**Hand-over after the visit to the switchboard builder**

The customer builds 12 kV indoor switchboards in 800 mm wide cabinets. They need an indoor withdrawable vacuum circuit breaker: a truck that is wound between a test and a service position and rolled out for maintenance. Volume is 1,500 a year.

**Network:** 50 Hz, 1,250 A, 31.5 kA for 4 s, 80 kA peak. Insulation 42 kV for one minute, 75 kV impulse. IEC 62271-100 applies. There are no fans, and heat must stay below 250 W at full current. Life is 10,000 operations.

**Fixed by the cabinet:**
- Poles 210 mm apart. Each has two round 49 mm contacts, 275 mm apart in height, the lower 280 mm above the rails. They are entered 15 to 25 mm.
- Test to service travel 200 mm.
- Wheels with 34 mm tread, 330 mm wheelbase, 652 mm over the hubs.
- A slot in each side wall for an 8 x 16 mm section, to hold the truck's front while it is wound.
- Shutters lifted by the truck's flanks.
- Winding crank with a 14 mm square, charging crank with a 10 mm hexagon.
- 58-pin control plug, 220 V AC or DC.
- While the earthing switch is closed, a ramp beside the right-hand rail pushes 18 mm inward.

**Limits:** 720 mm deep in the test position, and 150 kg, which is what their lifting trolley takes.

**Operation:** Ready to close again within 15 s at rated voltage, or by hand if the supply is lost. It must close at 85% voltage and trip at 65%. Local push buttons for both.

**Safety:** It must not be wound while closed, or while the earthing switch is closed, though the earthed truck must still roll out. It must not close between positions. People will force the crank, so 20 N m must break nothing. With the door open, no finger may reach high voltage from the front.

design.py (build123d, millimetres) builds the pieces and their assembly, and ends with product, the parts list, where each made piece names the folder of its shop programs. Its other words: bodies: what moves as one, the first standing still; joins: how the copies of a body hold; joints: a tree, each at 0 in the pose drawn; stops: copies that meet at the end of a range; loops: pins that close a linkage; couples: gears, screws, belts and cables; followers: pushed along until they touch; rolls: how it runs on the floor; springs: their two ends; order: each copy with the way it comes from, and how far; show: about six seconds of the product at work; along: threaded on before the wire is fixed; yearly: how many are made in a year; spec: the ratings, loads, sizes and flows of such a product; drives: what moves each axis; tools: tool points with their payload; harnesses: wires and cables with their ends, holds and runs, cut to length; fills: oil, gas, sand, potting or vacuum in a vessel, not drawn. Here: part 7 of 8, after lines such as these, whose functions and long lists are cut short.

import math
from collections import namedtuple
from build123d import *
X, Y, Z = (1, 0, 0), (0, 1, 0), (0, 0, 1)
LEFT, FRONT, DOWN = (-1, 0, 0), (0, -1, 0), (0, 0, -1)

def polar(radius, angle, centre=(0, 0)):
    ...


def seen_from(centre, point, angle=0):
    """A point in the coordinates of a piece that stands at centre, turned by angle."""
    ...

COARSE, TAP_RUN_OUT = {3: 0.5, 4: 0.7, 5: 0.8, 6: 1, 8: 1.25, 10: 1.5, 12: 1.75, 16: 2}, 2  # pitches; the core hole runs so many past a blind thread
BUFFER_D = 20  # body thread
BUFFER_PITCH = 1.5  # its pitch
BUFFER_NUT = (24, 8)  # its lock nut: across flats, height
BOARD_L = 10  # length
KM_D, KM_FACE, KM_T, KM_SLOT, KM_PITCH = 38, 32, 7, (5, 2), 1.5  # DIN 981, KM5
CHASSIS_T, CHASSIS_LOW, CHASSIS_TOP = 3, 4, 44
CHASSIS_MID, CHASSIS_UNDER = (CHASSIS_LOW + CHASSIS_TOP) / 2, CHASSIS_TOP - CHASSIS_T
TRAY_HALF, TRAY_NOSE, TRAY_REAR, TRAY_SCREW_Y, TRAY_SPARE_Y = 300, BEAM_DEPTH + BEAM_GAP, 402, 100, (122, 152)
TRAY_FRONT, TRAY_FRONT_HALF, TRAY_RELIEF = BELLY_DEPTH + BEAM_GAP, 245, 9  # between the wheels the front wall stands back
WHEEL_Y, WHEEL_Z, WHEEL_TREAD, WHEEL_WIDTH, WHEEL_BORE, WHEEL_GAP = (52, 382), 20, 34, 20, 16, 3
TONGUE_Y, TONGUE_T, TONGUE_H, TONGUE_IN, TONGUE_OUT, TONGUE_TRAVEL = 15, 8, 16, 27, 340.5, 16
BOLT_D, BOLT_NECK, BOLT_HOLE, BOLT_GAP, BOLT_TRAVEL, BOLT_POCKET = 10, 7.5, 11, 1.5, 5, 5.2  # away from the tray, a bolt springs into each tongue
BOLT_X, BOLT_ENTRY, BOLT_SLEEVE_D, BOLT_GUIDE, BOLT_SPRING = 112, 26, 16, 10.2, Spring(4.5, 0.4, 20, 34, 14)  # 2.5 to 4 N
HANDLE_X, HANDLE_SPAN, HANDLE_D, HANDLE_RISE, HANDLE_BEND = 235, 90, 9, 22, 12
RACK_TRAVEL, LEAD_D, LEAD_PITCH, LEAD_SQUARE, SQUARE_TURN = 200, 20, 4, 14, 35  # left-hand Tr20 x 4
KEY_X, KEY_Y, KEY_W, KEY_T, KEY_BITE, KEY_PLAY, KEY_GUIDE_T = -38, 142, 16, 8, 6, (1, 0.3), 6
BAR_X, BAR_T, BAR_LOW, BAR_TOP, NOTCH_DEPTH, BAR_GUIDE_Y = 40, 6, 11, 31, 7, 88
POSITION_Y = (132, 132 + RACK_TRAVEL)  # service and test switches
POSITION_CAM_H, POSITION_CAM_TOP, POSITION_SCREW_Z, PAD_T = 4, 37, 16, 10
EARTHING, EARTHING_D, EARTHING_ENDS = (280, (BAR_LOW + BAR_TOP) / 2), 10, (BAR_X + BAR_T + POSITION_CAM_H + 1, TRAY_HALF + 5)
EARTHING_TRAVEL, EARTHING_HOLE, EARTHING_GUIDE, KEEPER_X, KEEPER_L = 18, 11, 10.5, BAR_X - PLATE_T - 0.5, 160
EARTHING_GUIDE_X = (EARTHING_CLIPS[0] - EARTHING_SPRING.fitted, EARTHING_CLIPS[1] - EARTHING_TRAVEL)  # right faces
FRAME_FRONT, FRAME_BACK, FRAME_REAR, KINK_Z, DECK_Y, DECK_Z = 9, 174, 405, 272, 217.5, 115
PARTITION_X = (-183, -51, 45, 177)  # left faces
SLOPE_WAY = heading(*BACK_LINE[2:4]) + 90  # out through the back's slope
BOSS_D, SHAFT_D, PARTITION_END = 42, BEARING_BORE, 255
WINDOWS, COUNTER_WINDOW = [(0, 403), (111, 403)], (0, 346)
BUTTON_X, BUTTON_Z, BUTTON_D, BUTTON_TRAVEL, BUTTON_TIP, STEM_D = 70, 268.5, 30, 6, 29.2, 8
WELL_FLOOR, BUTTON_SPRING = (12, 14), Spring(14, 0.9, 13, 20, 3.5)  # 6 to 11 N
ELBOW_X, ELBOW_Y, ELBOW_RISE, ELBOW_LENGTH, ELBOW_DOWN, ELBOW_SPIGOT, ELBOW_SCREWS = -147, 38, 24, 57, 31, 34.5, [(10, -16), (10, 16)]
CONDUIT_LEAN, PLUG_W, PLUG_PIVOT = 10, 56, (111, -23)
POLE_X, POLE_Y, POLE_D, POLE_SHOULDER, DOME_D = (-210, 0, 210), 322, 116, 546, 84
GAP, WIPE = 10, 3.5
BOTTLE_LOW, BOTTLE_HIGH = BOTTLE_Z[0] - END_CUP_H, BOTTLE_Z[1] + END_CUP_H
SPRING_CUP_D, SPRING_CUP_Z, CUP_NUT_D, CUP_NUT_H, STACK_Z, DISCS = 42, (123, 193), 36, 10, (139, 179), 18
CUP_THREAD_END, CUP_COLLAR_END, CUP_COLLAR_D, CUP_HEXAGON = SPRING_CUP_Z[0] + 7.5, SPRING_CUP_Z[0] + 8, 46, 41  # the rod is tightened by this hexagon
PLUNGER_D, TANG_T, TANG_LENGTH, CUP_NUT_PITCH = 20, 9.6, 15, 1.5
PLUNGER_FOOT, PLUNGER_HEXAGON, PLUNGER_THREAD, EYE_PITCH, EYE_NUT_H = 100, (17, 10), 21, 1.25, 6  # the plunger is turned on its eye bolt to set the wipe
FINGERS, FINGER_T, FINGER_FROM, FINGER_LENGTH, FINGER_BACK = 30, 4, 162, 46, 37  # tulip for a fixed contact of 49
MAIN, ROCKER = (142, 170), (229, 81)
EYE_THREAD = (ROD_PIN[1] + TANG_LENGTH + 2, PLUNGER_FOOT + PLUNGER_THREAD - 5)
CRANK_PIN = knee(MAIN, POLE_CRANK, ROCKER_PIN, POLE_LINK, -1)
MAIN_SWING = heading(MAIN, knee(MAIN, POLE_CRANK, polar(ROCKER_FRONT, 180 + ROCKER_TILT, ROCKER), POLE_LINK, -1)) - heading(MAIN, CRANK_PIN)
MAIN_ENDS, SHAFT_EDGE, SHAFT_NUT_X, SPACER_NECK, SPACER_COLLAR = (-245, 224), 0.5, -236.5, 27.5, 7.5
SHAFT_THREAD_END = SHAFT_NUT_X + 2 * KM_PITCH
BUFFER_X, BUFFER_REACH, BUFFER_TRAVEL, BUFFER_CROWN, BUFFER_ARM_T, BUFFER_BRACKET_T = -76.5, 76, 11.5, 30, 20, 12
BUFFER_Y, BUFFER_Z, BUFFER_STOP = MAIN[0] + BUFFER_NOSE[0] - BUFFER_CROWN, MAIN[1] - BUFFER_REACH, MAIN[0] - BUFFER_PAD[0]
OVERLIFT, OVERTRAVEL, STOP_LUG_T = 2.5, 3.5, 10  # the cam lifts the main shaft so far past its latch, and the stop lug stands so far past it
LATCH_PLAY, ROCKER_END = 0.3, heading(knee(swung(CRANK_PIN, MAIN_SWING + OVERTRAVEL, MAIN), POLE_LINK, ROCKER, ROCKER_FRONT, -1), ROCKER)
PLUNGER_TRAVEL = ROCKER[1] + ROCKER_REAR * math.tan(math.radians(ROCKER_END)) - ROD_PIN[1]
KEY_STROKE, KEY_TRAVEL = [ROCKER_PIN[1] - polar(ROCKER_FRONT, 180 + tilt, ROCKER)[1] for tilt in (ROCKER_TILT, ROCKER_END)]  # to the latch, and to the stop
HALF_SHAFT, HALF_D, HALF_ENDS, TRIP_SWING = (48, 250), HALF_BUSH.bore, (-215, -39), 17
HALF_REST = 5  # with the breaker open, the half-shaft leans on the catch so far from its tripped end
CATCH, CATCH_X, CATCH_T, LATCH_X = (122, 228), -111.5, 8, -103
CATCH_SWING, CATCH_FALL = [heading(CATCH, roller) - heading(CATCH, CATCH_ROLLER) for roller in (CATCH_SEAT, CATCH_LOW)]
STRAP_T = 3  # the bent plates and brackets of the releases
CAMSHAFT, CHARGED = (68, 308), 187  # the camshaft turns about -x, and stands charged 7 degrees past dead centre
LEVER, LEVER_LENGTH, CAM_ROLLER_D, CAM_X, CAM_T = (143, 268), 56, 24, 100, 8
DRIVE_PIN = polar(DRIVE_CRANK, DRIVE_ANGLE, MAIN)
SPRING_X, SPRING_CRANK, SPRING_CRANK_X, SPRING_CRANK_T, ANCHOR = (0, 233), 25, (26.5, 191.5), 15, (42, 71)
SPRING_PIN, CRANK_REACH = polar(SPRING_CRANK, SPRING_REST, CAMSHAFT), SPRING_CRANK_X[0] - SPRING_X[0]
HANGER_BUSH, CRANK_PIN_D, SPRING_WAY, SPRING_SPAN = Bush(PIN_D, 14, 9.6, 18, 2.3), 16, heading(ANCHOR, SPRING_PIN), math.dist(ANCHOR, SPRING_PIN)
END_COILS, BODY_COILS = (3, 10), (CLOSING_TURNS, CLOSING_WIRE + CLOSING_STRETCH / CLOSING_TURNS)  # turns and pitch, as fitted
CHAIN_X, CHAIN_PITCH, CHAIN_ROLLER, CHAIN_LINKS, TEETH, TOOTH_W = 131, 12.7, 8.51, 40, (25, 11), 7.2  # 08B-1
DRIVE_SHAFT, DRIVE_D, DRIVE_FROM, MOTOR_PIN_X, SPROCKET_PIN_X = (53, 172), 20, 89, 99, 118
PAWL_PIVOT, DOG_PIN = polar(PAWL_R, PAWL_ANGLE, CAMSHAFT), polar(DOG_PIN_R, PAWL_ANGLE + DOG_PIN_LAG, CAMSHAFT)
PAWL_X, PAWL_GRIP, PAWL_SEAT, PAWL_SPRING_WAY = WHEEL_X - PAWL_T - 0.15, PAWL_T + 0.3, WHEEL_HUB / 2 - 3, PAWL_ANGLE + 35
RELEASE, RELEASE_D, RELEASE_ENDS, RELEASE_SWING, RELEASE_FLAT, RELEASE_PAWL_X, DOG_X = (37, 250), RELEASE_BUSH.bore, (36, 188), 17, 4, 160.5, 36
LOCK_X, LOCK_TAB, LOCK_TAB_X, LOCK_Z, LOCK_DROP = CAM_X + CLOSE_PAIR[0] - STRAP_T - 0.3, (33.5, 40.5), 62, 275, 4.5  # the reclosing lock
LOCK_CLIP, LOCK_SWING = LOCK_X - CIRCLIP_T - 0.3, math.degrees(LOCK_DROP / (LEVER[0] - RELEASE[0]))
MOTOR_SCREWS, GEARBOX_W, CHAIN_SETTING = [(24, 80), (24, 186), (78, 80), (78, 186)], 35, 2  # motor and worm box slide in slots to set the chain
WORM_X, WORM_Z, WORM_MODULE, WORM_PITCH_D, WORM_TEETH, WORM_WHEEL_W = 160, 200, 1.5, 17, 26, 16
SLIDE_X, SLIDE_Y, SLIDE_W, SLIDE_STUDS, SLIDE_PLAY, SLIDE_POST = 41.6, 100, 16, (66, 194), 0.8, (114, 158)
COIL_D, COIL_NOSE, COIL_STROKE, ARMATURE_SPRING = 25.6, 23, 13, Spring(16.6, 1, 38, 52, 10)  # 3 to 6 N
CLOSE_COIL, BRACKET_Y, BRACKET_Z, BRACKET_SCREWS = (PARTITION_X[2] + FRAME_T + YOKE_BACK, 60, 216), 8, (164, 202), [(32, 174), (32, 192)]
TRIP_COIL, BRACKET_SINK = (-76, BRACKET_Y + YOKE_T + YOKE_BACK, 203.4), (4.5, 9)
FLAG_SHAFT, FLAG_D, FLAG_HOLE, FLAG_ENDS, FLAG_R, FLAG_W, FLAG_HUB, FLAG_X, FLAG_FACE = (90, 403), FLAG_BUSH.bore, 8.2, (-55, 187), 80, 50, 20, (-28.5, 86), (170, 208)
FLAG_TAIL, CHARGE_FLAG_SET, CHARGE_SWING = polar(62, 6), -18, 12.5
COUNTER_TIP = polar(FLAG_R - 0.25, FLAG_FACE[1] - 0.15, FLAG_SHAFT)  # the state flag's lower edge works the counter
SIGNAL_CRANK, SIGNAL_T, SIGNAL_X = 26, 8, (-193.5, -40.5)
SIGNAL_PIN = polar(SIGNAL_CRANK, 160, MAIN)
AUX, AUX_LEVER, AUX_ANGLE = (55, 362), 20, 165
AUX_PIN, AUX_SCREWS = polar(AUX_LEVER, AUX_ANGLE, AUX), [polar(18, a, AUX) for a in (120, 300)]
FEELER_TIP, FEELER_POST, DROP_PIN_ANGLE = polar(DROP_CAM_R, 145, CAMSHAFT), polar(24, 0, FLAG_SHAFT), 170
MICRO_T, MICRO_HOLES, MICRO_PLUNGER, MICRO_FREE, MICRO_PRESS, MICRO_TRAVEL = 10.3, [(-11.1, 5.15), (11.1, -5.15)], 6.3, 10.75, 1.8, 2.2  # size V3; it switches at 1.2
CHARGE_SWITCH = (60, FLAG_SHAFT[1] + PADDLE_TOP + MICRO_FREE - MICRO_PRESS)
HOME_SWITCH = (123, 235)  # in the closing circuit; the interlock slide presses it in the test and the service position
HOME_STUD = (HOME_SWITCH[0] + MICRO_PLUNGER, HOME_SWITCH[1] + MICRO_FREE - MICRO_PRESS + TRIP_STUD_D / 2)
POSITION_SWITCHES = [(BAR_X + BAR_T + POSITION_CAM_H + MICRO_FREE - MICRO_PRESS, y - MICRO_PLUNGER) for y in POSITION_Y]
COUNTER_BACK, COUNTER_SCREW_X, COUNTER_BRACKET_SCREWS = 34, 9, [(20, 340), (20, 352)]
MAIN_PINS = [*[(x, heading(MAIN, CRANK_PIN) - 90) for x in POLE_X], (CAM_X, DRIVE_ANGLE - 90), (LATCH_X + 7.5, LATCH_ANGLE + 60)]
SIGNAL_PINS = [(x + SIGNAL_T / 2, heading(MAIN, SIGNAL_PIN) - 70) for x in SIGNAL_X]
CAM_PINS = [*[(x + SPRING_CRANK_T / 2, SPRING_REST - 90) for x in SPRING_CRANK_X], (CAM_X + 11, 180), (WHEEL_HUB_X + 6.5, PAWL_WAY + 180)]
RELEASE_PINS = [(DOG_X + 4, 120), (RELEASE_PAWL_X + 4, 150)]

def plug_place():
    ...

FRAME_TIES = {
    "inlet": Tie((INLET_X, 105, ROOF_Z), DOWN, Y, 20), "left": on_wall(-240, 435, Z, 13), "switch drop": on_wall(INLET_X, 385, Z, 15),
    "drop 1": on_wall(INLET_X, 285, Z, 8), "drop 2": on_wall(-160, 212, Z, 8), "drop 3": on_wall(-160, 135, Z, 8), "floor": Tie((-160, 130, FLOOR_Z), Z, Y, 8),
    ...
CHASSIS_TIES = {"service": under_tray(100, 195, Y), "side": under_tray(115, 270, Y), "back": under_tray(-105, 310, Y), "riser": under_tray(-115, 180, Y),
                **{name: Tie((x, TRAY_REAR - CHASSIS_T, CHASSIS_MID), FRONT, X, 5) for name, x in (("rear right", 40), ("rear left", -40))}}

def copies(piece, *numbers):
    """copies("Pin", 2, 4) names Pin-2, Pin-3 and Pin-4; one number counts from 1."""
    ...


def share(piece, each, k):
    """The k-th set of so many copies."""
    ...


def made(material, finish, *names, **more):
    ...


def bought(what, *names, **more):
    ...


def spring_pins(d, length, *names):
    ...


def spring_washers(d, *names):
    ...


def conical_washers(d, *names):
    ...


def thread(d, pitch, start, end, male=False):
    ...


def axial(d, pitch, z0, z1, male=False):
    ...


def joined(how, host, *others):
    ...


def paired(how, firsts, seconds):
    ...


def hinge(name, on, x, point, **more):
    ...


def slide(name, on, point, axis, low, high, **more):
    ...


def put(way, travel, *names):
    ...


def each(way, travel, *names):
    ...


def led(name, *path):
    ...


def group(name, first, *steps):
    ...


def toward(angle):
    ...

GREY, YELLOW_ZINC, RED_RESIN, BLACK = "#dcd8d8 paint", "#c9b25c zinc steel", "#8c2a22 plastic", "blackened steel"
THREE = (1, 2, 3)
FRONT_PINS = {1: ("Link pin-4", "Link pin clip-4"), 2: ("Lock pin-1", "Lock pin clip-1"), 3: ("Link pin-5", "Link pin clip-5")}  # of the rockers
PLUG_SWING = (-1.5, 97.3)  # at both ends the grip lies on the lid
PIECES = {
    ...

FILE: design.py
    **made("steel C45", "zinc steel", "Cup nut", threads=[axial(CUP_NUT_D, CUP_NUT_PITCH, SPRING_CUP_Z[0], CUP_THREAD_END, True)]),
    **made("hardened shaft steel", "steel", "Main shaft", threads=[axial(SHAFT_D, KM_PITCH, MAIN_ENDS[0], SHAFT_THREAD_END, True)]),
    **made("hardened shaft steel", "steel", "Camshaft"),
    **made("alloy steel 42CrMo4", "steel", "Link pin", "Short pin", "Rocker pin", "Lock pin", "Anchor pin", "Axle", "Crank pin", "Pawl stud", "Half shaft", "Release shaft", "Worm"),
    **made("alloy steel 42CrMo4", "steel", "Plunger", threads=[axial(12, EYE_PITCH, PLUNGER_FOOT, PLUNGER_FOOT + PLUNGER_THREAD)]),
    **made("alloy steel 42CrMo4", "steel", "Eye bolt", threads=[axial(12, EYE_PITCH, *EYE_THREAD, True)]),
    **made("case-hardening steel 16MnCr5", BLACK, "Closing cam", "Latch cam", "Catch", "Drive pawl", "Closing pawl", "Cam roller", "Roller sleeve", "Latch roller", "Stop roller", "Roller stud", "Drive shaft"),
    **made("steel C45", BLACK, "Pole crank", "Drive crank", "Buffer arm", "Pole link", "Drive link", "Rocker plate", "Rocker spacer", "Lever plate", "Spring hanger", "Pivot tube", "Drop cam",
           "Drive wheel", "Large sprocket", "Small sprocket", "Worm box cover"),
    **made("steel C45", "zinc steel", "Spring crank", "Limit rod"),
    **made("mild steel S235", "zinc steel", "Signal crank", "Switch lever", "Spring anchor", "Trip stop", "Coil bracket", "Solenoid yoke", "Close plate", "Reclosing lock", "Interlock dog", "Feeler", "Counter bracket"),
    **made("free-cutting steel 11SMnPb30", "zinc steel", "Flag shaft", "Link stud", "Spring post", "Short post", "Catch post", "Long post", "Button stem", "Trip stud", "Solenoid core", "Armature", "Tongue bolt"),
    **made("acrylic", "clear", "Pane", "Counter pane"),
    **made("aluminium 6061-T6", "aluminium", "Worm box", "Terminal cap"),
    **made("aluminium 5052-H32", "aluminium", "Trip plate"),
    **made("FR4", "green plastic", "Control board"),
    # Screws and nuts that have no lock washer, insert or lock nut are set with thread locker, as are the cup nuts; no join names it
    **bought("ISO4762 M3x20", "Home switch screw"), **bought("ISO4762 M3x25", "Position switch screw"), **bought("ISO4762 M3x40", "Charge switch screw"), **bought("ISO10642 M3x10", "Position cam screw"),
    **bought("ISO4762 M4x6", "Counter bracket screw"), **bought("ISO4762 M4x10", "Bracket screw"), **bought("ISO4762 M4x12", "Elbow screw", "Adjusting screw", "Earthing plate screw"),
    **bought("ISO4762 M4x8", "Closing solenoid screw"), **bought("ISO7045 M4x8", "Earth terminal"), **bought("ISO10642 M4x8", "Trip solenoid screw"), **bought("ISO7045 M5x12", "Trip plate screw"), **bought("ISO4762 M6x25", "Racking nut screw"),
    **bought("ISO4026 M5x8", "Worm bush screw"), **bought("ISO4762 M5x12", "Close plate screw", "Auxiliary switch screw", "Long post screw"), **bought("ISO4762 M5x16", "Handle screw"),
    **bought("ISO4762 M10x20", "Earth bar screw"), **bought("ISO4762 M6x16", "Limit rod screw", "Motor screw", "Worm box screw"),
    **bought("ISO4762 M8x16", "End screw"), **bought("ISO4762 M8x20", "Axle screw"), **bought("ISO4762 M8x25", "Link screw"), **bought("ISO4762 M10x25", "Frame screw", "Pole screw"),
    **bought("ISO10642 M5x16", "Anchor screw"), **bought("ISO4762 M10x50", "Buffer arm screw"), **bought("ISO4762 M12x55", "Terminal screw"), **bought("ISO4762 M16x55", "Arm screw"),
    **bought("ISO7045 M3x8", "Counter screw", "Trip stop screw"), **bought("ISO7045 M4x6", "Cover top screw", "Board screw"), **bought("TAPPING 2.2x6.5", "Fascia screw"),
    **bought("ISO4762 M4x10", "Rail screw", finish=YELLOW_ZINC), **bought("ISO4762 M8x16", "Ramp screw", finish=YELLOW_ZINC), **bought("ISO7089 M8", "Ramp washer", finish=YELLOW_ZINC),
    **bought("ISO7045 M4x10", "Standoff screw", finish=YELLOW_ZINC), **bought("ISO7045 M4x8", "Wing screw", finish=YELLOW_ZINC), **bought("ISO7045 M5x12", "Shield screw", finish=YELLOW_ZINC),
    **bought("ISO7045 M6x10", "Cover screw", "Earth screw", finish=YELLOW_ZINC), **bought("ISO7045 M6x16", "Socket screw", finish=YELLOW_ZINC),
    **bought("ISO4032 M3", "Charge switch nut", "Home switch nut"), **bought("ISO4032 M4", "Rail nut", "Adjusting nut"), **bought("ISO4035 M12x1.25", "Eye bolt nut"),
    **bought("DIN1587 M8", "Crank pin nut"), **bought("ISO7040 M12", "Axle nut"),
    **bought("serrated flange nut M5, class 8, zinc plated, DIN 6923", "Shield nut", material="steel", finish="zinc steel", grams=1.9, threads=[axial(5, COARSE[5], 0, 5)]),
    **bought("CLINCH M6", "Earth screw nut", "Socket nut"), **bought("RIVET 5x20", "Rocker rivet"),
    **bought("ISO7089 M8", "Crank pin washer"), **bought("ISO7089 M16", "Wheel washer", "Arm washer"),
    **bought("DIN6799 5", "Link stud clip", "Push pin clip"), **bought("DIN6799 6", "Button clip", "Pawl stud clip", "Flag shaft clip"), **bought("DIN6799 7", "Solenoid core clip", "Roller clip"),
    **bought("DIN6799 8", "Link pin clip", "Short pin clip", "Rocker pin clip", "Lock pin clip", "Anchor pin clip", "Earthing bolt clip"),
    **bought("DIN6799 10", "Release shaft clip", "Armature clip"), **bought("DIN6799 12", "Half shaft clip"),
    **spring_pins(3, 14, "Flag pin"), **spring_pins(3, 18, "Release pin"), **spring_pins(4, 22, "Tongue pin"), **spring_pins(4, 24, "Stop pin"),
    **spring_pins(4, 35, "Signal pin"), **spring_pins(5, 28, "Collar pin", "Drive shaft pin"), **spring_pins(8, 35, "Shaft pin"), **spring_pins(8, 50, "Buffer arm pin"),
    **bought("shim ring 8 x 14 x 0.5, steel, DIN 988", "Axle shim", material="steel", finish="bright steel", grams=0.4),
    **bought("shim ring 4 x 8 x 0.5, steel, DIN 988", "Bracket shim", material="steel", finish="bright steel", grams=0.15),
    **bought("hardened dowel pin ISO 8734 8 m6 x 16", "Drive pin", material="hardened steel", finish="bright steel", grams=6.2),
    **spring_washers(4, "Bracket washer", "Earthing plate washer"), **spring_washers(5, "Handle washer", "Long post washer"), **spring_washers(6, "Racking nut washer", "Limit rod washer", "Motor washer", "Worm box washer"),
    **spring_washers(8, "Axle washer"), **spring_washers(10, "Pole washer", "Frame lock washer"), **spring_washers(16, "Arm lock washer"),
    **conical_washers(8, "Link washer"), **conical_washers(10, "Earth bar washer"), **conical_washers(12, "Conical washer"),
    **bought("thick washer DIN 7349 M12, 13 x 30 x 6", "Pressure washer", material="steel", finish="zinc steel", grams=27),
    **bought("large washer ISO 7093 M6", "Cover washer", material="steel", finish=YELLOW_ZINC, grams=2.8),
    **bought("large washer ISO 7093 M3", "Charge switch washer", "Home switch washer", material="steel", finish="zinc steel", grams=0.3),
    **bought("hardened thick washer DIN 6340, 8.4 x 23 x 4", "End washer", material="hardened steel", finish=BLACK, grams=11),
    **bought("thick washer DIN 7349 M10", "Frame washer", material="steel", finish="zinc steel", grams=12.7),
    **bought("hexagon weld nut M10", "Weld nut", material="mild steel", finish=GREY, grams=9, threads=[axial(10, 1.5, 0, 8)]),
    **bought("hexagon weld nut M10", "Earth bar nut", material="mild steel", finish=YELLOW_ZINC, grams=9, threads=[axial(10, 1.5, 0, 8)]),
    **bought("lock nut M20 x 1.5 for shock absorbers, 24 across flats", "Buffer nut", material="steel", finish=BLACK, grams=13, threads=[axial(BUFFER_D, BUFFER_PITCH, 0, BUFFER_NUT[1])]),
    **bought("hexagon standoff M4 x 10, female-female, 7 across flats, brass", "Board standoff", material="brass", finish="brass", grams=2.6, threads=[axial(4, 0.7, 0, BOARD_L)]),
    **bought("snap-in hole plug 46 mm, panel 4", "Large cap", material="PA6", finish="#efe4e0 plastic", grams=4),
    **bought("snap-in hole plug 18 mm, panel 4", "Small cap", material="PA6", finish="#efe4e0 plastic", grams=1),
    **bought("corrugated conduit PA 34.5 mm", "Conduit", material="PA6", finish="#444c5c plastic", grams=70, flexible=True),
    **bought("conduit elbow 34.5 mm", "Elbow", material="PA6", finish="#c8cbcc plastic", grams=60, threads=[thread(4, 0.7, (*p, 0), (*p, 9)) for p in ELBOW_SCREWS]),
    **bought("switchgear control plug, 58 pins, 250 V 10 A, with locking lever", "Plug hood", material="PA6", finish="#c8cbcc plastic", grams=420),
    **bought("switchgear control plug, 58 pins, 250 V 10 A, with locking lever", "Plug lever", material="PA6", finish="#c8cbcc plastic", grams=45),
    **bought("garter spring 75 x 5, stainless", "Garter spring", material="stainless spring steel", finish="stainless steel", grams=14),
    **bought("disc spring stack, 18 x DIN 2093 A 31.5 x 16.3 x 1.75, 3100 N", "Disc spring stack", material="spring steel", finish=BLACK, grams=141),
    **bought("drawn cup needle bearing HK2520, 25 x 32 x 20", "Bearing cup", material="case-hardened sheet steel", finish="bright steel", grams=18.15),
    **bought("drawn cup needle bearing HK2520, 25 x 32 x 20", "Bearing needles", material="bearing steel 100Cr6", finish="bright steel", grams=14.85),
    **bought("drawn cup roller clutch with needle bearings HFL2530, 25 x 32 x 30, 66 N m", "Backstop cup", material="case-hardened sheet steel", finish="bright steel", grams=25),
    **bought("drawn cup roller clutch with needle bearings HFL2530, 25 x 32 x 30, 66 N m", "Backstop rollers", material="bearing steel 100Cr6", finish="bright steel", grams=22),
    **bought("needle roller cage K 8 x 11 x 8", "Roller needles", material="bearing steel 100Cr6", finish="bright steel", grams=1.3),
    **bought("needle roller cage K 14 x 18 x 10", "Cam roller needles", material="bearing steel 100Cr6", finish="bright steel", grams=4.6),
    **bought("composite bush 8 x 10 x 8", "Roller bush", material="steel, lined with bronze and PTFE", finish="bronze", grams=1.7),
    **bought("composite bush 20 x 23 x 10", "Drive shaft bush", material="steel, lined with bronze and PTFE", finish="bronze", grams=7.5),
    **bought("flanged sintered bush 16 x 22 x 16, flange 28 x 3", "Half shaft bush", material="sintered bronze SINT-A50, oil-soaked", finish="bronze", grams=23.58),
    **bought("flanged sintered bush 12 x 18 x 8, flange 24 x 3", "Release shaft bush", material="sintered bronze SINT-A50, oil-soaked", finish="bronze", grams=11),
    **bought("flanged sintered bush 8 x 12 x 8, flange 16 x 2", "Flag shaft bush", material="sintered bronze SINT-A50, oil-soaked", finish="bronze", grams=4.5),
    **bought("flanged composite bush 14 x 16 x 12, flange 22", "Pivot bush", material="steel, lined with bronze and PTFE", finish="bronze", grams=5.5),
    **bought("shaft circlip DIN 471 20 x 1.2", "Lock circlip", material="spring steel", finish=BLACK, grams=1.3, flexible=True),
    **bought("slotted round nut KM5, M25 x 1.5, DIN 981", "Shaft nut", material="steel", finish=BLACK, grams=30, threads=[axial(SHAFT_D, KM_PITCH, 0, KM_T)]),
    **bought("wrapped bush 25 x 28 x 15", "Sprocket bush", material="bronze", finish="bronze", grams=15),
    **bought("drawn cup roller clutch HF2016, 20 x 26 x 16, 28 N m", "Roller clutch", material="steel", finish="bright steel", grams=20),
    **bought("charging chain ISO 606 08B-1, 40 links with its connecting link", "Chain", material="steel", finish=BLACK, grams=356),
    **bought("industrial shock absorber M20 x 1.5, stroke 12.5, 41 N m", "Buffer body", material="steel", finish=BLACK, grams=133, threads=[axial(20, 1.5, -3, -71, True)]),
    **bought("industrial shock absorber M20 x 1.5, stroke 12.5, 41 N m", "Buffer rod", material="hardened steel", finish="chrome", grams=16.4),
    **bought("spring-charging gear motor 220 V DC 70 W, 10 rpm, 36 N m, with freewheel", "Gear motor case", material="aluminium and steel", finish="aluminium", grams=2300,
             threads=[thread(6, 1, (*p, 0), (*p, 14)) for p in MOTOR_SCREWS]),
    **bought("spring-charging gear motor 220 V DC 70 W, 10 rpm, 36 N m, with freewheel", "Gear motor shaft", material="steel", finish="steel", grams=35),
    **bought("release coil on its bobbin, 220 V DC 245 W, pulse duty, with leads", "Solenoid coil", material="copper and PA6", finish="#b8862c plastic", grams=110),
    **bought("snap-action microswitch V3, plunger, 10 A 250 V, tabs 4.8", "Microswitch body", material="pbt", finish="black plastic", grams=6.1),
    **bought("snap-action microswitch V3, plunger, 10 A 250 V, tabs 4.8", "Microswitch plunger", material="pbt", finish="red plastic", grams=0.1),
    **bought("rotary auxiliary switch, 8 make and 8 break, 250 V 10 A", "Auxiliary switch body", material="pbt", finish="white plastic", grams=300,
             threads=[thread(5, 0.8, (*seen_from(AUX, p), 0), (*seen_from(AUX, p), 9)) for p in AUX_SCREWS]),
    **bought("rotary auxiliary switch, 8 make and 8 break, 250 V 10 A", "Auxiliary switch shaft", material="steel", finish="zinc steel", grams=37),
    **bought("mechanical stroke counter, 5 digits", "Counter body", material="ABS", finish="black plastic", grams=35,
             threads=[thread(3, 0.5, (s * COUNTER_SCREW_X, COUNTER_BACK, COUNTER_WINDOW[1]), (s * COUNTER_SCREW_X, COUNTER_BACK - 8, COUNTER_WINDOW[1])) for s in (-1, 1)]),
    **bought("mechanical stroke counter, 5 digits", "Counter plunger", material="steel", finish="zinc steel", grams=4),
    **bought("push-in rubber grommet for a 30 mm hole, 30 x 24, 4 mm panel", "Grommet", material="rubber", finish="black rubber", grams=4.8, flexible=True),
    **bought("self-adhesive cable tie mount 19 x 19", "Tie mount", material="PA6", finish="white plastic", grams=1),
    **bought("serrated lock washer M4, DIN 6798 A", "Earth washer", "Cover top washer", "Wing washer", material="spring steel", finish=YELLOW_ZINC, grams=0.15),
    **bought("serrated lock washer M5, DIN 6798 A", "Shield washer", material="spring steel", finish=YELLOW_ZINC, grams=0.3),
    **bought("DIN rail 35 x 7.5, 132 long", "Hat rail", material="steel", finish="zinc steel", grams=45),
}

# Cam and latch rollers turn on their pins, and the bearings' needles roll; each is listed with what carries it
BODIES = {
    "frame": ["Floor-1"],
    **{f"wheel {k}": [f"Wheel-{k}"] for k in range(1, 5)},
    "racking": ["Beam-1", *copies("Beam gusset", 2), "Door channel-1", *copies("Tongue guide", 4), "Lock bar-1", "Position bar-1", "Position cam-1", "Position cam screw-1", "Crank socket-1",
                *copies("Socket screw", 2), *copies("Socket nut", 2), *copies("Tongue spring", 2), *copies("Bolt sleeve", 2), *copies("Bolt spring", 2)],
    "lead screw": ["Lead screw-1", "Screw collar-1", "Collar pin-1", "End washer-1", "End screw-1"],
    **{f"tongue {k}": [f"Tongue-{k}", f"Handle-{k}", f"Tongue pin-{k}", *share("Handle washer", 2, k), *share("Handle screw", 2, k)] for k in (1, 2)},
    **{f"tongue bolt {k}": [f"Tongue bolt-{k}"] for k in (1, 2)},
    "interlock": ["Interlock slide-1", "Trip stud-2", "Short post-4"],
    "earthing bolt": ["Earthing bolt-1", *copies("Earthing bolt clip", 2), "Earthing plate-1", *copies("Earthing plate washer", 2), *copies("Earthing plate screw", 2)],
    "racking lock": ["Racking lock-1"],
    "plug lever": ["Plug lever-1"],
    "trip button": ["Trip button-1", "Button stem-1", "Button clip-1"],
    "close button": ["Close button-1", "Button stem-2", "Button clip-2"],
    **{name: [f"{piece}-{k}" for piece in ("Armature", "Armature clip", "Push pin", "Push pin clip")] for k, name in ((1, "closing coil"), (2, "trip coil"))},
    "release shaft": ["Release shaft-1", *copies("Release shaft clip", 2), "Closing pawl-1", "Short post-2", "Interlock dog-1", *copies("Release pin", 2), "Close plate-1", "Close plate screw-1"],
    "half shaft": ["Half shaft-1", *copies("Half shaft clip", 2), "Trip plate-1", "Trip plate screw-1", "Trip stud-1", "Short post-3"],
    "catch": ["Catch-1", "Pivot tube-1", *copies("Pivot bush", 2), "Roller stud-1", "Latch roller-1", "Roller bush-1", "Roller clip-1", "Catch post-1"],
    "motor": ["Gear motor shaft-1", "Drive shaft-1", "Small sprocket-1", *copies("Drive shaft pin", 2)],
    "worm": ["Worm-1"],
    "worm wheel": ["Worm wheel-1", "Roller clutch-1"],
    "sprocket": ["Large sprocket-1", "Sprocket bush-1", "Drive pin-1"],
    "camshaft": ["Camshaft-1", "Closing cam-1", "Drop cam-1", "Drive wheel-1", *copies("Spring crank", 2), *copies("Crank pin", 2), *copies("Crank pin washer", 2), *copies("Crank pin nut", 2),
                 *copies("Shaft pin", 6, 9), "Signal pin-3", "Roller stud-2", "Stop roller-1", "Roller needles-1", "Roller clip-2", *copies("Backstop rollers", 2),
                 "Pawl stud-1", "Pawl stud clip-1", "Pawl spring-1"],
    **{f"upper hanger {k}": [f"Spring hanger-{k}", f"Hanger bush-{k}"] for k in (1, 2)},
    **{f"lower hanger {k}": [f"Spring hanger-{k + 2}", f"Hanger bush-{k + 2}", f"Closing spring-{k}"] for k in (1, 2)},
    "drive pawl": ["Drive pawl-1"],
    "roller lever": [*copies("Lever plate", 2), "Pivot tube-2", *copies("Pivot bush", 3, 4), "Lock circlip-1", "Cam roller-1", "Cam roller needles-1", "Roller sleeve-1", "Link pin-7", "Link pin clip-7"],
    "reclosing lock": ["Reclosing lock-1"],
    "drive link": copies("Drive link", 2),
    "main shaft": ["Main shaft-1", *copies("Shaft spacer", 2), "Shaft nut-1", *copies("Pole crank", 3), "Drive crank-1", "Latch cam-1", *copies("Signal crank", 2), *copies("Shaft pin", 5), *copies("Signal pin", 2),
                   "Buffer arm-1", "Buffer arm pin-1", "Buffer arm screw-1",
                   *copies("Bearing needles", 4), *[f"{piece}-{k}" for piece in ("Link pin", "Link pin clip") for k in (1, 2, 3, 6)], "Link stud-1", "Link stud-3", "Link stud clip-1", "Link stud clip-3"],
    **{f"pole link {k}": share("Pole link", 2, k) for k in THREE},
    **{f"rocker {k}": [*share("Rocker plate", 2, k), *share("Rocker spacer", 2, k), *share("Rocker rivet", 2, k), *FRONT_PINS[k]] for k in THREE},
    **{f"plunger {k}": [f"{piece}-{k}" for piece in ("Plunger", "Eye bolt", "Eye bolt nut", "Short pin", "Short pin clip", "Disc spring stack")] for k in THREE},
    **{f"contact {k}": [f"Contact-{2 * k}", f"Contact cup-{2 * k}", f"Pressure washer-{k + 3}", f"Conical washer-{k + 3}",
                        *[f"{piece}-{k}" for piece in ("Moving stem", "Bellows shield", "Stem clamp", "Rod stud", "Insulating rod", "Spring cup", "Cup nut")]] for k in THREE},
    "buffer": ["Buffer rod-1"],
    "flag rod": ["Flag rod-1"],
    "state flag": ["State flag-1", "Link stud-4", "Link stud clip-4"],
    "counter": ["Counter plunger-1"],
    "switch rod": ["Switch rod-1"],
    "auxiliary switch": ["Auxiliary switch shaft-1", "Switch lever-1", "Flag pin-4", "Link stud-2", "Link stud clip-2"],
    "charge flag": ["Flag shaft-1", *copies("Flag shaft clip", 3), "Charge flag-1", "Feeler-1", "Switch paddle-1", *copies("Flag pin", 3), "Spring post-3"],
    **{f"microswitch {k}": [f"Microswitch plunger-{k}"] for k in range(1, 7)},
}

WALLS = ["First partition-1", "Second partition-1", "Third partition-1", "Fourth partition-1"]
FRAME_MOUNTS, CHASSIS_MOUNTS = copies("Tie mount", len(FRAME_TIES)), copies("Tie mount", len(FRAME_TIES) + 1, len(FRAME_TIES) + len(CHASSIS_TIES))
JOINS = [
    # MAG stitch welds; the fin, the door channel and the weld nuts are resistance welded
    *joined("weld", "Floor-1", "Sill-1", "Back-1", "Left side-1", "Right side-1", *WALLS, *copies("Rocker bearer", 6), *copies("Weld nut", 4), "Buffer bracket-1"),
    *joined("weld", "Back-1", "Left side-1", "Right side-1", *WALLS, *copies("Rocker bearer", 6), *copies("Spring lug", 6), "Stop lug-1"),
    *paired("weld", copies("Bearing boss", 4), WALLS), *paired("weld", copies("Backstop boss", 2), WALLS[2:]), ["Buffer bracket-1", WALLS[1], "weld"],
    *joined("weld", "Left side-1", *copies("Ramp boss", 2)), *joined("weld", "Right side-1", *copies("Ramp boss", 3, 4)),
    *joined("weld", "Beam-1", *copies("Beam gusset", 2), "Door channel-1", "Position bar-1", *copies("Tongue guide", 4), "Lock bar-1", *copies("Bolt sleeve", 2)),
    ["Plug fin-1", "Upper shield-1", "weld"], *joined("weld", "Tray-1", "Bar guide-1", "Nut bearer-1", *copies("Bearer rib", 2)), *joined("weld", "Nut bearer-1", *copies("Bearer rib", 2)),
    *joined("weld", "Tray-1", "Lock guide-1", "Earthing keeper-1", *copies("Earthing guide", 2), *copies("Earth bar nut", 2)),
    *joined("glue", "Fascia-1", *copies("Pane", 2), "Counter pane-1"), *paired("press", copies("Button stem", 2), ["Trip button-1", "Close button-1"]),
    *joined("snap", "Left side-1", "Large cap-1", "Small cap-1"), *joined("snap", "Right side-1", "Large cap-2", "Small cap-2"),
    *paired("snap", copies("Grommet", 4), [*WALLS[:3], "Floor-1"]), *joined("glue", "Tray-1", *CHASSIS_MOUNTS),
    *paired("glue", FRAME_MOUNTS, ["Floor-1" if tie.up == Z else "Back-1" for tie in FRAME_TIES.values()]),
    ["Conduit-1", "Elbow-1", "snap"], ["Plug hood-1", "Conduit-1", "snap"],
    *paired("glue", copies("Arm sleeve", 6), copies("Contact arm", 6)),
    ["Earth screw nut-1", "Tray-1", "press"], *joined("press", "Beam-1", *copies("Socket nut", 2)),
    *paired("press", copies("Tongue pin", 2), copies("Tongue", 2)), ["Collar pin-1", "Lead screw-1", "press"],
    *paired("press", copies("Bearing cup", 4), copies("Bearing boss", 4)), *paired("press", copies("Backstop cup", 2), copies("Backstop boss", 2)), ["Roller bush-1", "Latch roller-1", "press"],
    *joined("press", "Main shaft-1", *copies("Shaft pin", 5), "Buffer arm pin-1", *copies("Signal pin", 2)), ["Buffer arm-1", "Main shaft-1", "clamp"],
    *joined("press", "Camshaft-1", *copies("Shaft pin", 6, 9), "Signal pin-3"),
    *joined("press", "Flag shaft-1", *copies("Flag pin", 3)), ["Flag pin-4", "Auxiliary switch shaft-1", "press"],
    *joined("press", "Release shaft-1", *copies("Release pin", 2)), *paired("press", copies("Trip stud", 2), ["Trip plate-1", "Interlock slide-1"]), *joined("press", "Drive shaft-1", *copies("Drive shaft pin", 2)),
    *joined("press", "Catch-1", "Pivot tube-1", "Roller stud-1"), *joined("press", "Pivot tube-2", *copies("Lever plate", 2)), *joined("press", "Drive wheel-1", "Roller stud-2", "Pawl stud-1"),
    *joined("press", "Large sprocket-1", "Sprocket bush-1", "Drive pin-1"), ["Roller clutch-1", "Worm wheel-1", "press"], *joined("press", "Worm box-1", "Worm bush-1", "Drive shaft bush-1", "Worm box cover-1"),
    *paired("press", copies("Link stud", 6), ["Signal crank-1", "Switch lever-1", "Signal crank-2", "State flag-1", WALLS[2], WALLS[2]]),
    *paired("press", copies("Spring post", 4), [WALLS[1], WALLS[2], "Feeler-1", WALLS[2]]), ["Catch post-1", "Catch-1", "press"],
    *paired("press", copies("Short post", 4), [WALLS[3], "Closing pawl-1", "Trip plate-1", "Interlock slide-1"]),
    *paired("press", copies("Crank pin", 2), copies("Spring crank", 2)), *paired("press", copies("Hanger bush", 4), copies("Spring hanger", 4)),
    *joined("press", WALLS[3], "Stop pin-1", "Release shaft bush-1", "Flag shaft bush-1"), ["Half shaft bush-2", WALLS[1], "press"],
    *joined("press", "Pivot tube-1", *copies("Pivot bush", 2)), *joined("press", "Pivot tube-2", *copies("Pivot bush", 3, 4)),
    *paired("press", copies("Solenoid core", 2), copies("Solenoid yoke", 2)), *paired("press", copies("Push pin", 2), copies("Armature", 2)),
    *paired("linked", 2 * copies("Closing spring", 2), copies("Spring hanger", 4)),  # the end coils are wound through the hangers' holes
    # Retaining clips spring into their grooves
    *paired("snap", copies("Button clip", 2), copies("Button stem", 2)),
    *[join for piece, count in (("Link pin", 7), ("Short pin", 3), ("Rocker pin", 3), ("Lock pin", 1), ("Anchor pin", 5), ("Link stud", 6), ("Pawl stud", 1), ("Solenoid core", 2), ("Push pin", 2), ("Armature", 2))
      for join in paired("snap", copies(f"{piece} clip", count), copies(piece, count))],
    *[join for shaft, count in (("Half shaft", 2), ("Release shaft", 2), ("Flag shaft", 3), ("Earthing bolt", 2)) for join in joined("snap", f"{shaft}-1", *copies(f"{shaft} clip", count))],
    *paired("snap", copies("Roller clip", 2), copies("Roller stud", 2)), ["Lock circlip-1", "Pivot tube-2", "snap"],
]
for k in THREE:
    upper, lower = 2 * k - 1, 2 * k
    # The bellows is brazed to the moving stem as well, which is another body; resin and silicone are cast round their inserts
    JOINS += [[f"Arc shield-{k}", f"Envelope-{k}", "stake"], *joined("braze", f"Envelope-{k}", *share("End cup", 2, k)), *joined("braze", f"Fixed stem-{k}", f"End cup-{upper}", f"Contact cup-{upper}"),
              *joined("braze", f"Moving stem-{k}", f"Bellows shield-{k}", f"Contact cup-{lower}"), *paired("braze", share("Contact", 2, k), share("Contact cup", 2, k)),
              [f"Bellows-{k}", f"End cup-{lower}", "braze"], [f"Stem guide-{k}", f"End cup-{lower}", "glue"], [f"Jacket-{k}", f"Envelope-{k}", "overmould"],
              *[[f"Pole body-{k}", insert, "overmould"]
                for insert in (f"Jacket-{k}", *share("End cup", 2, k), f"Stem guide-{k}", f"Fixed stem-{k}", f"Upper terminal-{k}", f"Terminal cap-{k}", f"Lower terminal-{k}", *share("Foot insert", 4, k))],
              [f"Terminal cap-{k}", f"Upper terminal-{k}", "press"], [f"Shed liner-{k}", f"Pole body-{k}", "glue"],
              [f"Insulating rod-{k}", f"Rod stud-{k}", "overmould"], [f"Insulating rod-{k}", f"Spring cup-{k}", "overmould"],
              *joined("stake", f"Rocker plate-{upper}", *share("Rocker rivet", 2, k))]
for k in range(1, 7):
    fingers, garters = share("Tulip finger", FINGERS, k), share("Garter spring", 4, k)
    # The fingers don't bend: the garter springs lie in the notches of them all, and draw their heels into the arm's groove
    JOINS += [*joined("snap", f"Contact arm-{k}", *fingers), *joined("snap", fingers[0], *garters)]

CLOSED, LATCHED, TRIPPED, RUN_AHEAD = {"main shaft": MAIN_SWING + LATCH_PLAY}, {"half shaft": TRIP_SWING - HALF_REST}, {"half shaft": -HALF_REST}, 336
RACK_TURN = RACK_TRAVEL / LEAD_PITCH * 360
JOINTS = [
    *[hinge(f"wheel {2 * i + j + 1}", "frame", s * (TRAY_HALF + WHEEL_GAP + WHEEL_WIDTH / 2), (y, WHEEL_Z)) for i, s in enumerate((-1, 1)) for j, y in enumerate(WHEEL_Y)],
    # In the cabinet the beam stands still, and the truck moves away from it.
    slide("racking", "frame", [BAR_X + BAR_T / 2, TRAY_FRONT + CHASSIS_T, CHASSIS_MID], FRONT, 0, RACK_TRAVEL),
    hinge("lead screw", "racking", 0, (0, CHASSIS_MID), axis=Y, range=[0, RACK_TURN]),
    *[slide(f"tongue {k}", "racking", [s * HANDLE_X, TONGUE_Y, CHASSIS_MID], (-s, 0, 0), 0, TONGUE_TRAVEL) for k, s in ((1, -1), (2, 1))],
    *[slide(f"tongue bolt {k}", "racking", [s * BOLT_X, TONGUE_Y, CHASSIS_MID], Y, 0, BOLT_TRAVEL) for k, s in ((1, -1), (2, 1))],
    slide("interlock", "frame", [SLIDE_X + 1.5, SLIDE_Y, SLIDE_STUDS[0]], Z, 0, NOTCH_DEPTH + SLIDE_PLAY),
    slide("earthing bolt", "frame", [EARTHING_GUIDE_X[1], *EARTHING], LEFT, 0, EARTHING_TRAVEL),
    slide("racking lock", "frame", [KEY_X, KEY_Y, CHASSIS_UNDER], DOWN, 0, KEY_TRAVEL),

    # The lever stays by the friction of its pivots; it locks past centre on the cabinet's socket, which is left out
    {"name": "plug lever", "type": "hinge", "on": "frame", "moves": "plug lever", "at": (plug_place() * Pos(PLUG_PIVOT[0], 0, PLUG_PIVOT[1])).position, "axis": toward(180 + CONDUIT_LEAN),
     "range": PLUG_SWING, "holds_by": ["Plug lever-1", "Plug hood-1"]},
    slide("trip button", "frame", [-BUTTON_X, WELL_FLOOR[0], BUTTON_Z], Y, 0, BUTTON_TRAVEL, after=TRIPPED),
    slide("close button", "frame", [BUTTON_X, WELL_FLOOR[0], BUTTON_Z], Y, 0, BUTTON_TRAVEL),
    slide("closing coil", "frame", CLOSE_COIL, FRONT, 0, COIL_STROKE),
    slide("trip coil", "frame", TRIP_COIL, Z, 0, COIL_STROKE, after=TRIPPED),
    hinge("release shaft", "frame", CAM_X, RELEASE, axis=LEFT, range=[0, RELEASE_SWING]),
    hinge("half shaft", "frame", CATCH_X, HALF_SHAFT, range=[-HALF_REST, TRIP_SWING - HALF_REST], after=CLOSED),
    hinge("catch", "frame", CATCH_X, CATCH, range=[0, CATCH_FALL]),
    hinge("motor", "frame", MOTOR_PIN_X, DRIVE_SHAFT, axis=LEFT),
    hinge("worm", "frame", WORM_X, (DRIVE_SHAFT[0], WORM_Z), axis=Y),
    hinge("worm wheel", "frame", WORM_X, DRIVE_SHAFT),
    # The sprocket takes the camshaft along by pin and pawl; released, the closing springs throw the camshaft 170 degrees ahead of it.
    # The pawl is a ratchet, and could pass the pin; the camshaft's range ends where they would meet again
    hinge("sprocket", "frame", CHAIN_X, CAMSHAFT, axis=LEFT),
    hinge("camshaft", "sprocket", CHAIN_X, CAMSHAFT, axis=LEFT, range=[0, RUN_AHEAD], after={"close button": BUTTON_TRAVEL, **CLOSED}),
    hinge("drive pawl", "camshaft", PAWL_X, PAWL_PIVOT, range=[0, 19]),
    *[joint for k, x in enumerate(SPRING_X, 1) for joint in (
        hinge(f"lower hanger {k}", "frame", x, ANCHOR), slide(f"upper hanger {k}", f"lower hanger {k}", [x, *polar(SPRING_SPAN / 2, SPRING_WAY, ANCHOR)], toward(SPRING_WAY), 0, 2 * SPRING_CRANK, flexes=f"Closing spring-{k}"))],
    # The cam drives the main shaft shut and then leaves it: the catch holds it, and the opening springs bring it back.
    hinge("main shaft", "frame", 0, MAIN, range=[0, MAIN_SWING + OVERTRAVEL]),
    hinge("drive link", "main shaft", CAM_X, DRIVE_PIN),
    hinge("roller lever", "frame", CAM_X, LEVER),
    hinge("reclosing lock", "frame", LOCK_X + STRAP_T / 2, LEVER, range=[0, LOCK_SWING]),
    *[joint for k, x in zip(THREE, POLE_X) for joint in (
        hinge(f"pole link {k}", "main shaft", x, CRANK_PIN), hinge(f"rocker {k}", "frame", x, ROCKER),
        slide(f"contact {k}", "frame", [x, POLE_Y, BOTTLE_LOW], Z, 0, GAP), slide(f"plunger {k}", "frame", [x, POLE_Y, SPRING_CUP_Z[0]], Z, 0, PLUNGER_TRAVEL))],
    slide("buffer", "frame", [BUFFER_X, BUFFER_Y - 20, BUFFER_Z], Y, 0, BUFFER_TRAVEL),
    hinge("flag rod", "main shaft", FLAG_X[0] - 2, SIGNAL_PIN),
    hinge("state flag", "frame", FLAG_X[0] + 10, FLAG_SHAFT),
    slide("counter", "frame", [0, COUNTER_TIP[0], COUNTER_WINDOW[1] + 10], Z, 0, 4),
    hinge("switch rod", "main shaft", SIGNAL_X[0] - 2, SIGNAL_PIN),
    hinge("auxiliary switch", "frame", PARTITION_X[0] + 40, AUX),
    hinge("charge flag", "frame", FLAG_X[1], FLAG_SHAFT, range=[0, CHARGE_SWING]),
    *[slide(f"microswitch {k}", "frame", [PARTITION_X[3] - (k - 0.5) * MICRO_T, CHARGE_SWITCH[0] - MICRO_PLUNGER, CHARGE_SWITCH[1] - 6], DOWN, MICRO_PRESS - MICRO_TRAVEL, MICRO_PRESS) for k in THREE],
    *[slide(f"microswitch {k}", "frame", [POSITION_SWITCHES[0][0] - 6, y, CHASSIS_UNDER - PAD_T - MICRO_T / 2], LEFT, free - MICRO_TRAVEL, free) for k, y, free in zip((4, 5), POSITION_Y, (0, MICRO_PRESS))],
    slide("microswitch 6", "frame", [PARTITION_X[2] - MICRO_T / 2, HOME_STUD[0], HOME_SWITCH[1] + 6], Z, MICRO_PRESS - MICRO_TRAVEL, MICRO_PRESS),
]


def pole_steps(k):
    return group(f"pole {k}", f"@bottle {k}", put(DOWN, 70, f"Stem guide-{k}"), {"put": [f"Jacket-{k}"], "in_place": "poured"},
                 *each(Z, 70, f"Upper terminal-{k}", f"Pressure washer-{k}", f"Conical washer-{k}", f"Terminal screw-{k}", f"Terminal cap-{k}"),
                 put(DOWN, 60, f"Lower terminal-{k}", *share("Foot insert", 4, k)), {"put": [f"Pole body-{k}"], "in_place": "poured"},
                 *each(DOWN, 280, f"Stem clamp-{k}", f"@link {k}"), put(DOWN, 200, *share("Link washer", 2, k)), put(DOWN, 200, *share("Link screw", 2, k)),
                 put(DOWN, 140, f"Shed liner-{k}"), put(DOWN, 240, f"@rod {k}"))


def pole_groups(k):
    upper, lower = 2 * k - 1, 2 * k
    return [group(f"moving end {k}", f"Moving stem-{k}", *each(Z, 30, f"Contact cup-{lower}", f"Contact-{lower}"), *each(DOWN, 110, f"Bellows shield-{k}", f"Bellows-{k}", f"End cup-{lower}")),
            group(f"bottle {k}", f"Envelope-{k}", *each(Z, 120, f"Arc shield-{k}", f"End cup-{upper}", f"Fixed stem-{k}"),
                  *each(DOWN, 110, f"Contact cup-{upper}", f"Contact-{upper}"), put(DOWN, 90, f"@moving end {k}")),
            group(f"link {k}", f"Flexible link-{k}", *each(Y, 50, f"Pressure washer-{k + 3}", f"Conical washer-{k + 3}")),
            group(f"eye bolt {k}", f"Eye bolt-{k}", put(Z, 30, f"Eye bolt nut-{k}")),
            group(f"rod {k}", f"Spring cup-{k}", put(Z, 20, f"Rod stud-{k}"), {"put": [f"Insulating rod-{k}"], "in_place": "poured"},
                  *each(DOWN, 90, f"Disc spring stack-{k}", f"Plunger-{k}", f"Cup nut-{k}"), put(DOWN, 30, f"@eye bolt {k}")),
            pole_steps(k)]


def from_front(name, way, travel):
    """In from the front, and the last stretch along way."""
    return led(name, [travel * c for c in way], [0, -FRAME_REAR, 0])


def pinned(pin, clip, way):
    """The middle rocker's pins come through the third partition."""
    return [from_front(pin, way, {"Rocker pin-2": 70, "Lock pin-1": 95}.get(pin, 50)), put(FRONT, 25, clip)]


def solenoid_steps(k, nose, mouth, beside):
    foot = [-c for c in nose]
    return [group(f"armature {k}", f"Armature-{k}", put(nose, 20, f"Push pin-{k}")),
            group(f"solenoid {k}", f"Solenoid yoke-{k}", put(mouth, 40, f"Solenoid coil-{k}"), *each(foot, 100, f"Solenoid core-{k}", f"@armature {k}", f"Armature spring-{k}"),
                  put(beside, 30, f"Solenoid core clip-{k}", f"Push pin clip-{k}", f"Armature clip-{k}"))]


def spring_steps(k, out):
    """The hangers are wound onto the spring; with its anchor it is hung on its crank pin and swung in slack, and the screws then stretch it."""
    x, inward = SPRING_X[k - 1], [-c for c in out]
    wound = [{**put(toward(SPRING_WAY + turn), 40, f"Spring hanger-{n}"), "lead": END_COILS[1], "at": [x, *ANCHOR]} for n, turn in ((k, 0), (k + 2, 180))]
    return [group(f"closing spring {k}", f"Closing spring-{k}", *wound, put(inward, 30, f"Hanger bush-{k}", f"Hanger bush-{k + 2}"),
                  put(DOWN, 30, f"Spring anchor-{k}"), put(X, 45, f"Anchor pin-{k}"), put(FRONT, 45, f"Anchor pin clip-{k}")),
            {**from_front(f"@closing spring {k}", out, 19), "turn": {"at": [x, *SPRING_PIN], "axis": LEFT, "angle": 85}}, *each(out, 22, f"Crank pin washer-{k}", f"Crank pin nut-{k}"),
            put(DOWN, 30, *share("Anchor screw", 2, k))]


PIN_WAYS = {1: LEFT, 2: X, 3: X}
ORDER = [
    # The frame
    {"put": ["Floor-1"]}, put(FRONT, 20, "Sill-1"), put(Z, 30, *copies("Rocker bearer", 6), *copies("Weld nut", 4), "Buffer bracket-1"), put(Z, 30, *WALLS),
    put(X, 35, *copies("Bearing boss", 4), *copies("Backstop boss", 2)), group("back", "Back-1", put(toward(SLOPE_WAY + 180), 40, *copies("Spring lug", 6)), put(FRONT, 40, "Stop lug-1")), put(toward(45), 620, "@back"),
    put(LEFT, 30, "Left side-1"), put(X, 30, "Right side-1"), put(LEFT, 20, *copies("Ramp boss", 2)), put(X, 20, *copies("Ramp boss", 3, 4)),
    put(X, 30, *copies("Bearing cup", 4), *copies("Bearing needles", 4)), put(X, 40, *copies("Backstop cup", 2), *copies("Backstop rollers", 2)),
    *[from_front(name, LEFT, 30) for name in ("Short post-1", "Stop pin-1", "Spring post-4", "Link stud-6")], led("Link stud-5", [-10, 0, 0], [0, 0, 30], [0, -FRAME_REAR, 0]),
    put(X, 30, "Spring post-2", "Half shaft bush-2", "Flag shaft bush-1"),
    put(X, 15, *copies("Grommet", 3)), put(Z, 15, "Grommet-4"),
    *[from_front(mount, tie.up, 20) for tie, mount in zip(FRAME_TIES.values(), FRAME_MOUNTS)],
    *each(LEFT, 20, "Earth washer-1", "Earth terminal-1"),
    put(FRONT, 150, "Buffer body-1", "Buffer rod-1"), put(FRONT, 120, "Buffer nut-1"),
    group("interlock", "Interlock slide-1", put(LEFT, 20, "Trip stud-2", "Short post-4")),
    led("@interlock", [-7, 0, 0], [0, 0, 45], [0, -160, 0]), put(FRONT, 15, *copies("Link stud clip", 5, 6)), put(FRONT, 130, "Return spring-3"),
    {**from_front("Microswitch body-6", LEFT, 20), "put": ["Microswitch body-6", "Microswitch plunger-6"]},
    put(LEFT, 25, *copies("Home switch screw", 2)), put(X, 15, *copies("Home switch washer", 2)), put(X, 15, *copies("Home switch nut", 2)),
    # Rockers and main shaft
    *[step for k in THREE for step in (
        group(f"rocker {k}", f"Rocker plate-{2 * k - 1}", *each(X, 30, *share("Rocker spacer", 2, k), f"Rocker plate-{2 * k}"), put(X, 30, *share("Rocker rivet", 2, k))),
        led(f"@rocker {k}", [0, -60, 0], [0, 0, 11], [0, -70, 0], [0, 0, 10], [0, -220, 0]), *pinned(f"Rocker pin-{k}", f"Rocker pin clip-{k}", PIN_WAYS[k]))],
    group("switch crank", "Signal crank-1", *each(LEFT, 20, "Link stud-1", "Switch rod-1"), put(FRONT, 15, "Link stud clip-1")), group("flag crank", "Signal crank-2", put(X, 20, "Link stud-3")),
    *[step for k in THREE for step in (from_front(f"Anchor pin-{k + 2}", PIN_WAYS[k], 27), put(FRONT, 25, f"Anchor pin clip-{k + 2}"))],
    put(FRONT, 200, *copies("Opening spring", 3), "@switch crank"),
    put(FRONT, 200, "Shaft spacer-2"), from_front("Racking lock-1", Z, 40),
    *[step for k in THREE for step in (
        group(f"pole crank {k}", f"Pole crank-{k}", put(DOWN, 50, *share("Pole link", 2, k)), *pinned(f"Link pin-{k}", f"Link pin clip-{k}", PIN_WAYS[k])),
        led(f"@pole crank {k}", [0, -50, 0], [0, 0, 15], [0, -130, 0]))],
    group("cam roller", "Roller sleeve-1", *each(X, 20, "Cam roller needles-1", "Cam roller-1")),
    group("roller lever", "Pivot tube-2", put(LEFT, 60, "Lever plate-1"), put(X, 90, "Lever plate-2"), put(Z, 40, "@cam roller"), put(DOWN, 30, *copies("Drive link", 2)),
          *pinned("Link pin-7", "Link pin clip-7", LEFT), put(DOWN, 40, "Drive crank-1"), *pinned("Link pin-6", "Link pin clip-6", LEFT),
          *each(LEFT, 50, "Reclosing lock-1", "Lock circlip-1", "Pivot bush-3"), put(X, 20, "Pivot bush-4"), put(X, 140, "Axle-2"), put(LEFT, 10, "Axle shim-3"), put(X, 10, "Axle shim-4")),
    *each(FRONT, 220, "@roller lever", "Latch cam-1", "@flag crank"), from_front("Buffer arm-1", Z, 45), put(LEFT, 540, "Main shaft-1"),
    *each(LEFT, 30, "Axle washer-3", "Axle screw-3"), *each(X, 30, "Axle washer-4", "Axle screw-4"),
    *[from_front(pin, toward(angle), 42 if angle >= 90 else -42) for pin, (_, angle) in zip(copies("Shaft pin", 5) + copies("Signal pin", 2), MAIN_PINS + SIGNAL_PINS)],
    *each(FRONT, 170, "Buffer arm pin-1", "Buffer arm screw-1"),
    *[step for k in THREE for step in pinned(*FRONT_PINS[k], PIN_WAYS[k])],
    from_front("Shaft spacer-1", LEFT, 30), from_front("Shaft nut-1", LEFT, 15),
    # Trip latch
    group("latch roller", "Latch roller-1", put(X, 15, "Roller bush-1")),
    group("catch", "Pivot tube-1", put(X, 70, "Catch-1"), *each(X, 20, "Roller stud-1", "@latch roller"), put(FRONT, 20, "Roller clip-1"), put(X, 30, "Catch post-1", "Pivot bush-2"),
          put(LEFT, 20, "Pivot bush-1"), put(X, 140, "Axle-1"), put(LEFT, 10, "Axle shim-1"), put(X, 10, "Axle shim-2")),
    from_front("Half shaft-1", LEFT, 25), put(LEFT, 50, "Half shaft bush-1"), put(FRONT, 60, *copies("Half shaft clip", 2)),
    from_front("@catch", toward(70), 90), from_front("Axle washer-1", LEFT, 40), from_front("Axle screw-1", LEFT, 40), *each(X, 45, "Axle washer-2", "Axle screw-2", "Spring post-1"),
    put(FRONT, 90, "Long post-1"), *each(X, 20, "Long post washer-1", "Long post screw-1"),
    group("trip plate", "Trip plate-1", put(FRONT, 15, "Trip stud-1"), put(LEFT, 15, "Short post-3")), *each(FRONT, 80, "@trip plate", "Trip plate screw-1"),
    # Release shaft and camshaft
    group("release shaft", "Release shaft-1", *each(X, 40, "Closing pawl-1", "Short post-2"), put(toward(RELEASE_PINS[1][1]), 25, "Release pin-2")),
    from_front("@release shaft", LEFT, 14), put(X, 20, "Release shaft bush-1"), put(LEFT, 20, "Interlock dog-1"), put(toward(RELEASE_PINS[0][1]), 25, "Release pin-1"), put(FRONT, 50, *copies("Release shaft clip", 2)),
    put(FRONT, 110, "Limit rod-1"), *each(X, 30, "Limit rod washer-1", "Limit rod screw-1"),
    group("drive wheel", "Drive wheel-1", *each(X, 20, "Roller stud-2", "Roller needles-1", "Stop roller-1"), put(toward(PAWL_SPRING_WAY), 20, "Pawl spring-1"), *each(LEFT, 25, "Pawl stud-1", "Drive pawl-1"),
          put(FRONT, 20, "Roller clip-2", "Pawl stud clip-1")),
    group("large sprocket", "Large sprocket-1", put(X, 30, "Sprocket bush-1", "Drive pin-1")),
    from_front("@large sprocket", Z, 20), from_front("Closing cam-1", Z, 20), from_front("Drop cam-1", Z, 20), put(FRONT, 140, "@drive wheel"), put(X, 280, "Camshaft-1"),
    group("left crank", "Spring crank-1", put(LEFT, 30, "Crank pin-1")), group("right crank", "Spring crank-2", put(X, 30, "Crank pin-2")), put(LEFT, 20, "@left crank"), put(X, 20, "@right crank"),
    *[put(toward(angle), 60, pin) for pin, (_, angle) in zip(copies("Shaft pin", 6, 9), CAM_PINS)], put(toward(DROP_PIN_ANGLE), 80, "Signal pin-3"),
    # Coils and drive
    *solenoid_steps(1, FRONT, X, Z), put(FRONT, 170, "@solenoid 1"), put(LEFT, 20, *copies("Closing solenoid screw", 2)),
    *each(FRONT, 45, "Close plate-1", "Close plate screw-1"),
    from_front("Return spring-1", DOWN, 15), from_front("Trip spring-1", LEFT, 20), put(FRONT, 120, "Catch spring-1"),
    group("trip stop", "Trip stop-1", *each(FRONT, 20, "Adjusting nut-1", "Adjusting screw-1")), put(FRONT, 50, "@trip stop"), put(X, 15, *copies("Trip stop screw", 2)),
    group("worm wheel", "Worm wheel-1", put(LEFT, 30, "Roller clutch-1")),
    group("worm gear", "Worm box-1", put(LEFT, 20, "Drive shaft bush-1"), *each(FRONT, 90, "Worm-1", "Worm bush-1"), put(X, 15, "Worm bush screw-1"),
          {**put(X, 40, "@worm wheel"), "lead": -math.pi * WORM_TEETH * WORM_PITCH_D, "at": [WORM_X, *DRIVE_SHAFT]}, put(X, 15, "Worm box cover-1")),
    {"group": "drive", "steps": [{"put": ["Gear motor case-1", "Gear motor shaft-1"]}, *each(X, 100, "Drive shaft-1", "Small sprocket-1"), put(Z, 50, *copies("Drive shaft pin", 2)), put(X, 50, "@worm gear")]},
    put(FRONT, 100, "@drive"), put(LEFT, 25, *copies("Motor washer", 4)), put(LEFT, 25, *copies("Motor screw", 4)), put(X, 25, *copies("Worm box washer", 4)), put(X, 25, *copies("Worm box screw", 4)),
    {"put": ["Chain-1"], "in_place": "wound"},  # laid round both sprockets and shut with its connecting link
    *solenoid_steps(2, Z, Y, LEFT), group("trip coil", "Coil bracket-1", put(Y, 50, "@solenoid 2"), put(FRONT, 20, *copies("Trip solenoid screw", 3)),
                                          put(LEFT, 10, *copies("Bracket shim", 2)), put(X, 10, *copies("Bracket shim", 3, 4))),
    put(FRONT, 60, "@trip coil"), *[put(way, 20, *share(piece, 2, k)) for k, way in ((1, LEFT), (2, X)) for piece in ("Bracket washer", "Bracket screw")],
    # Switches and flags
    *[put(FRONT, 90, f"Microswitch body-{k}", f"Microswitch plunger-{k}") for k in THREE], put(FRONT, 90, "Switch barrier-1"),
    put(LEFT, 45, *copies("Charge switch screw", 2)), put(X, 15, *copies("Charge switch washer", 2)), put(X, 15, *copies("Charge switch nut", 2)),
    group("state flag", "State flag-1", put(LEFT, 20, "Link stud-4")), group("feeler", "Feeler-1", put(LEFT, 30, "Spring post-3")),
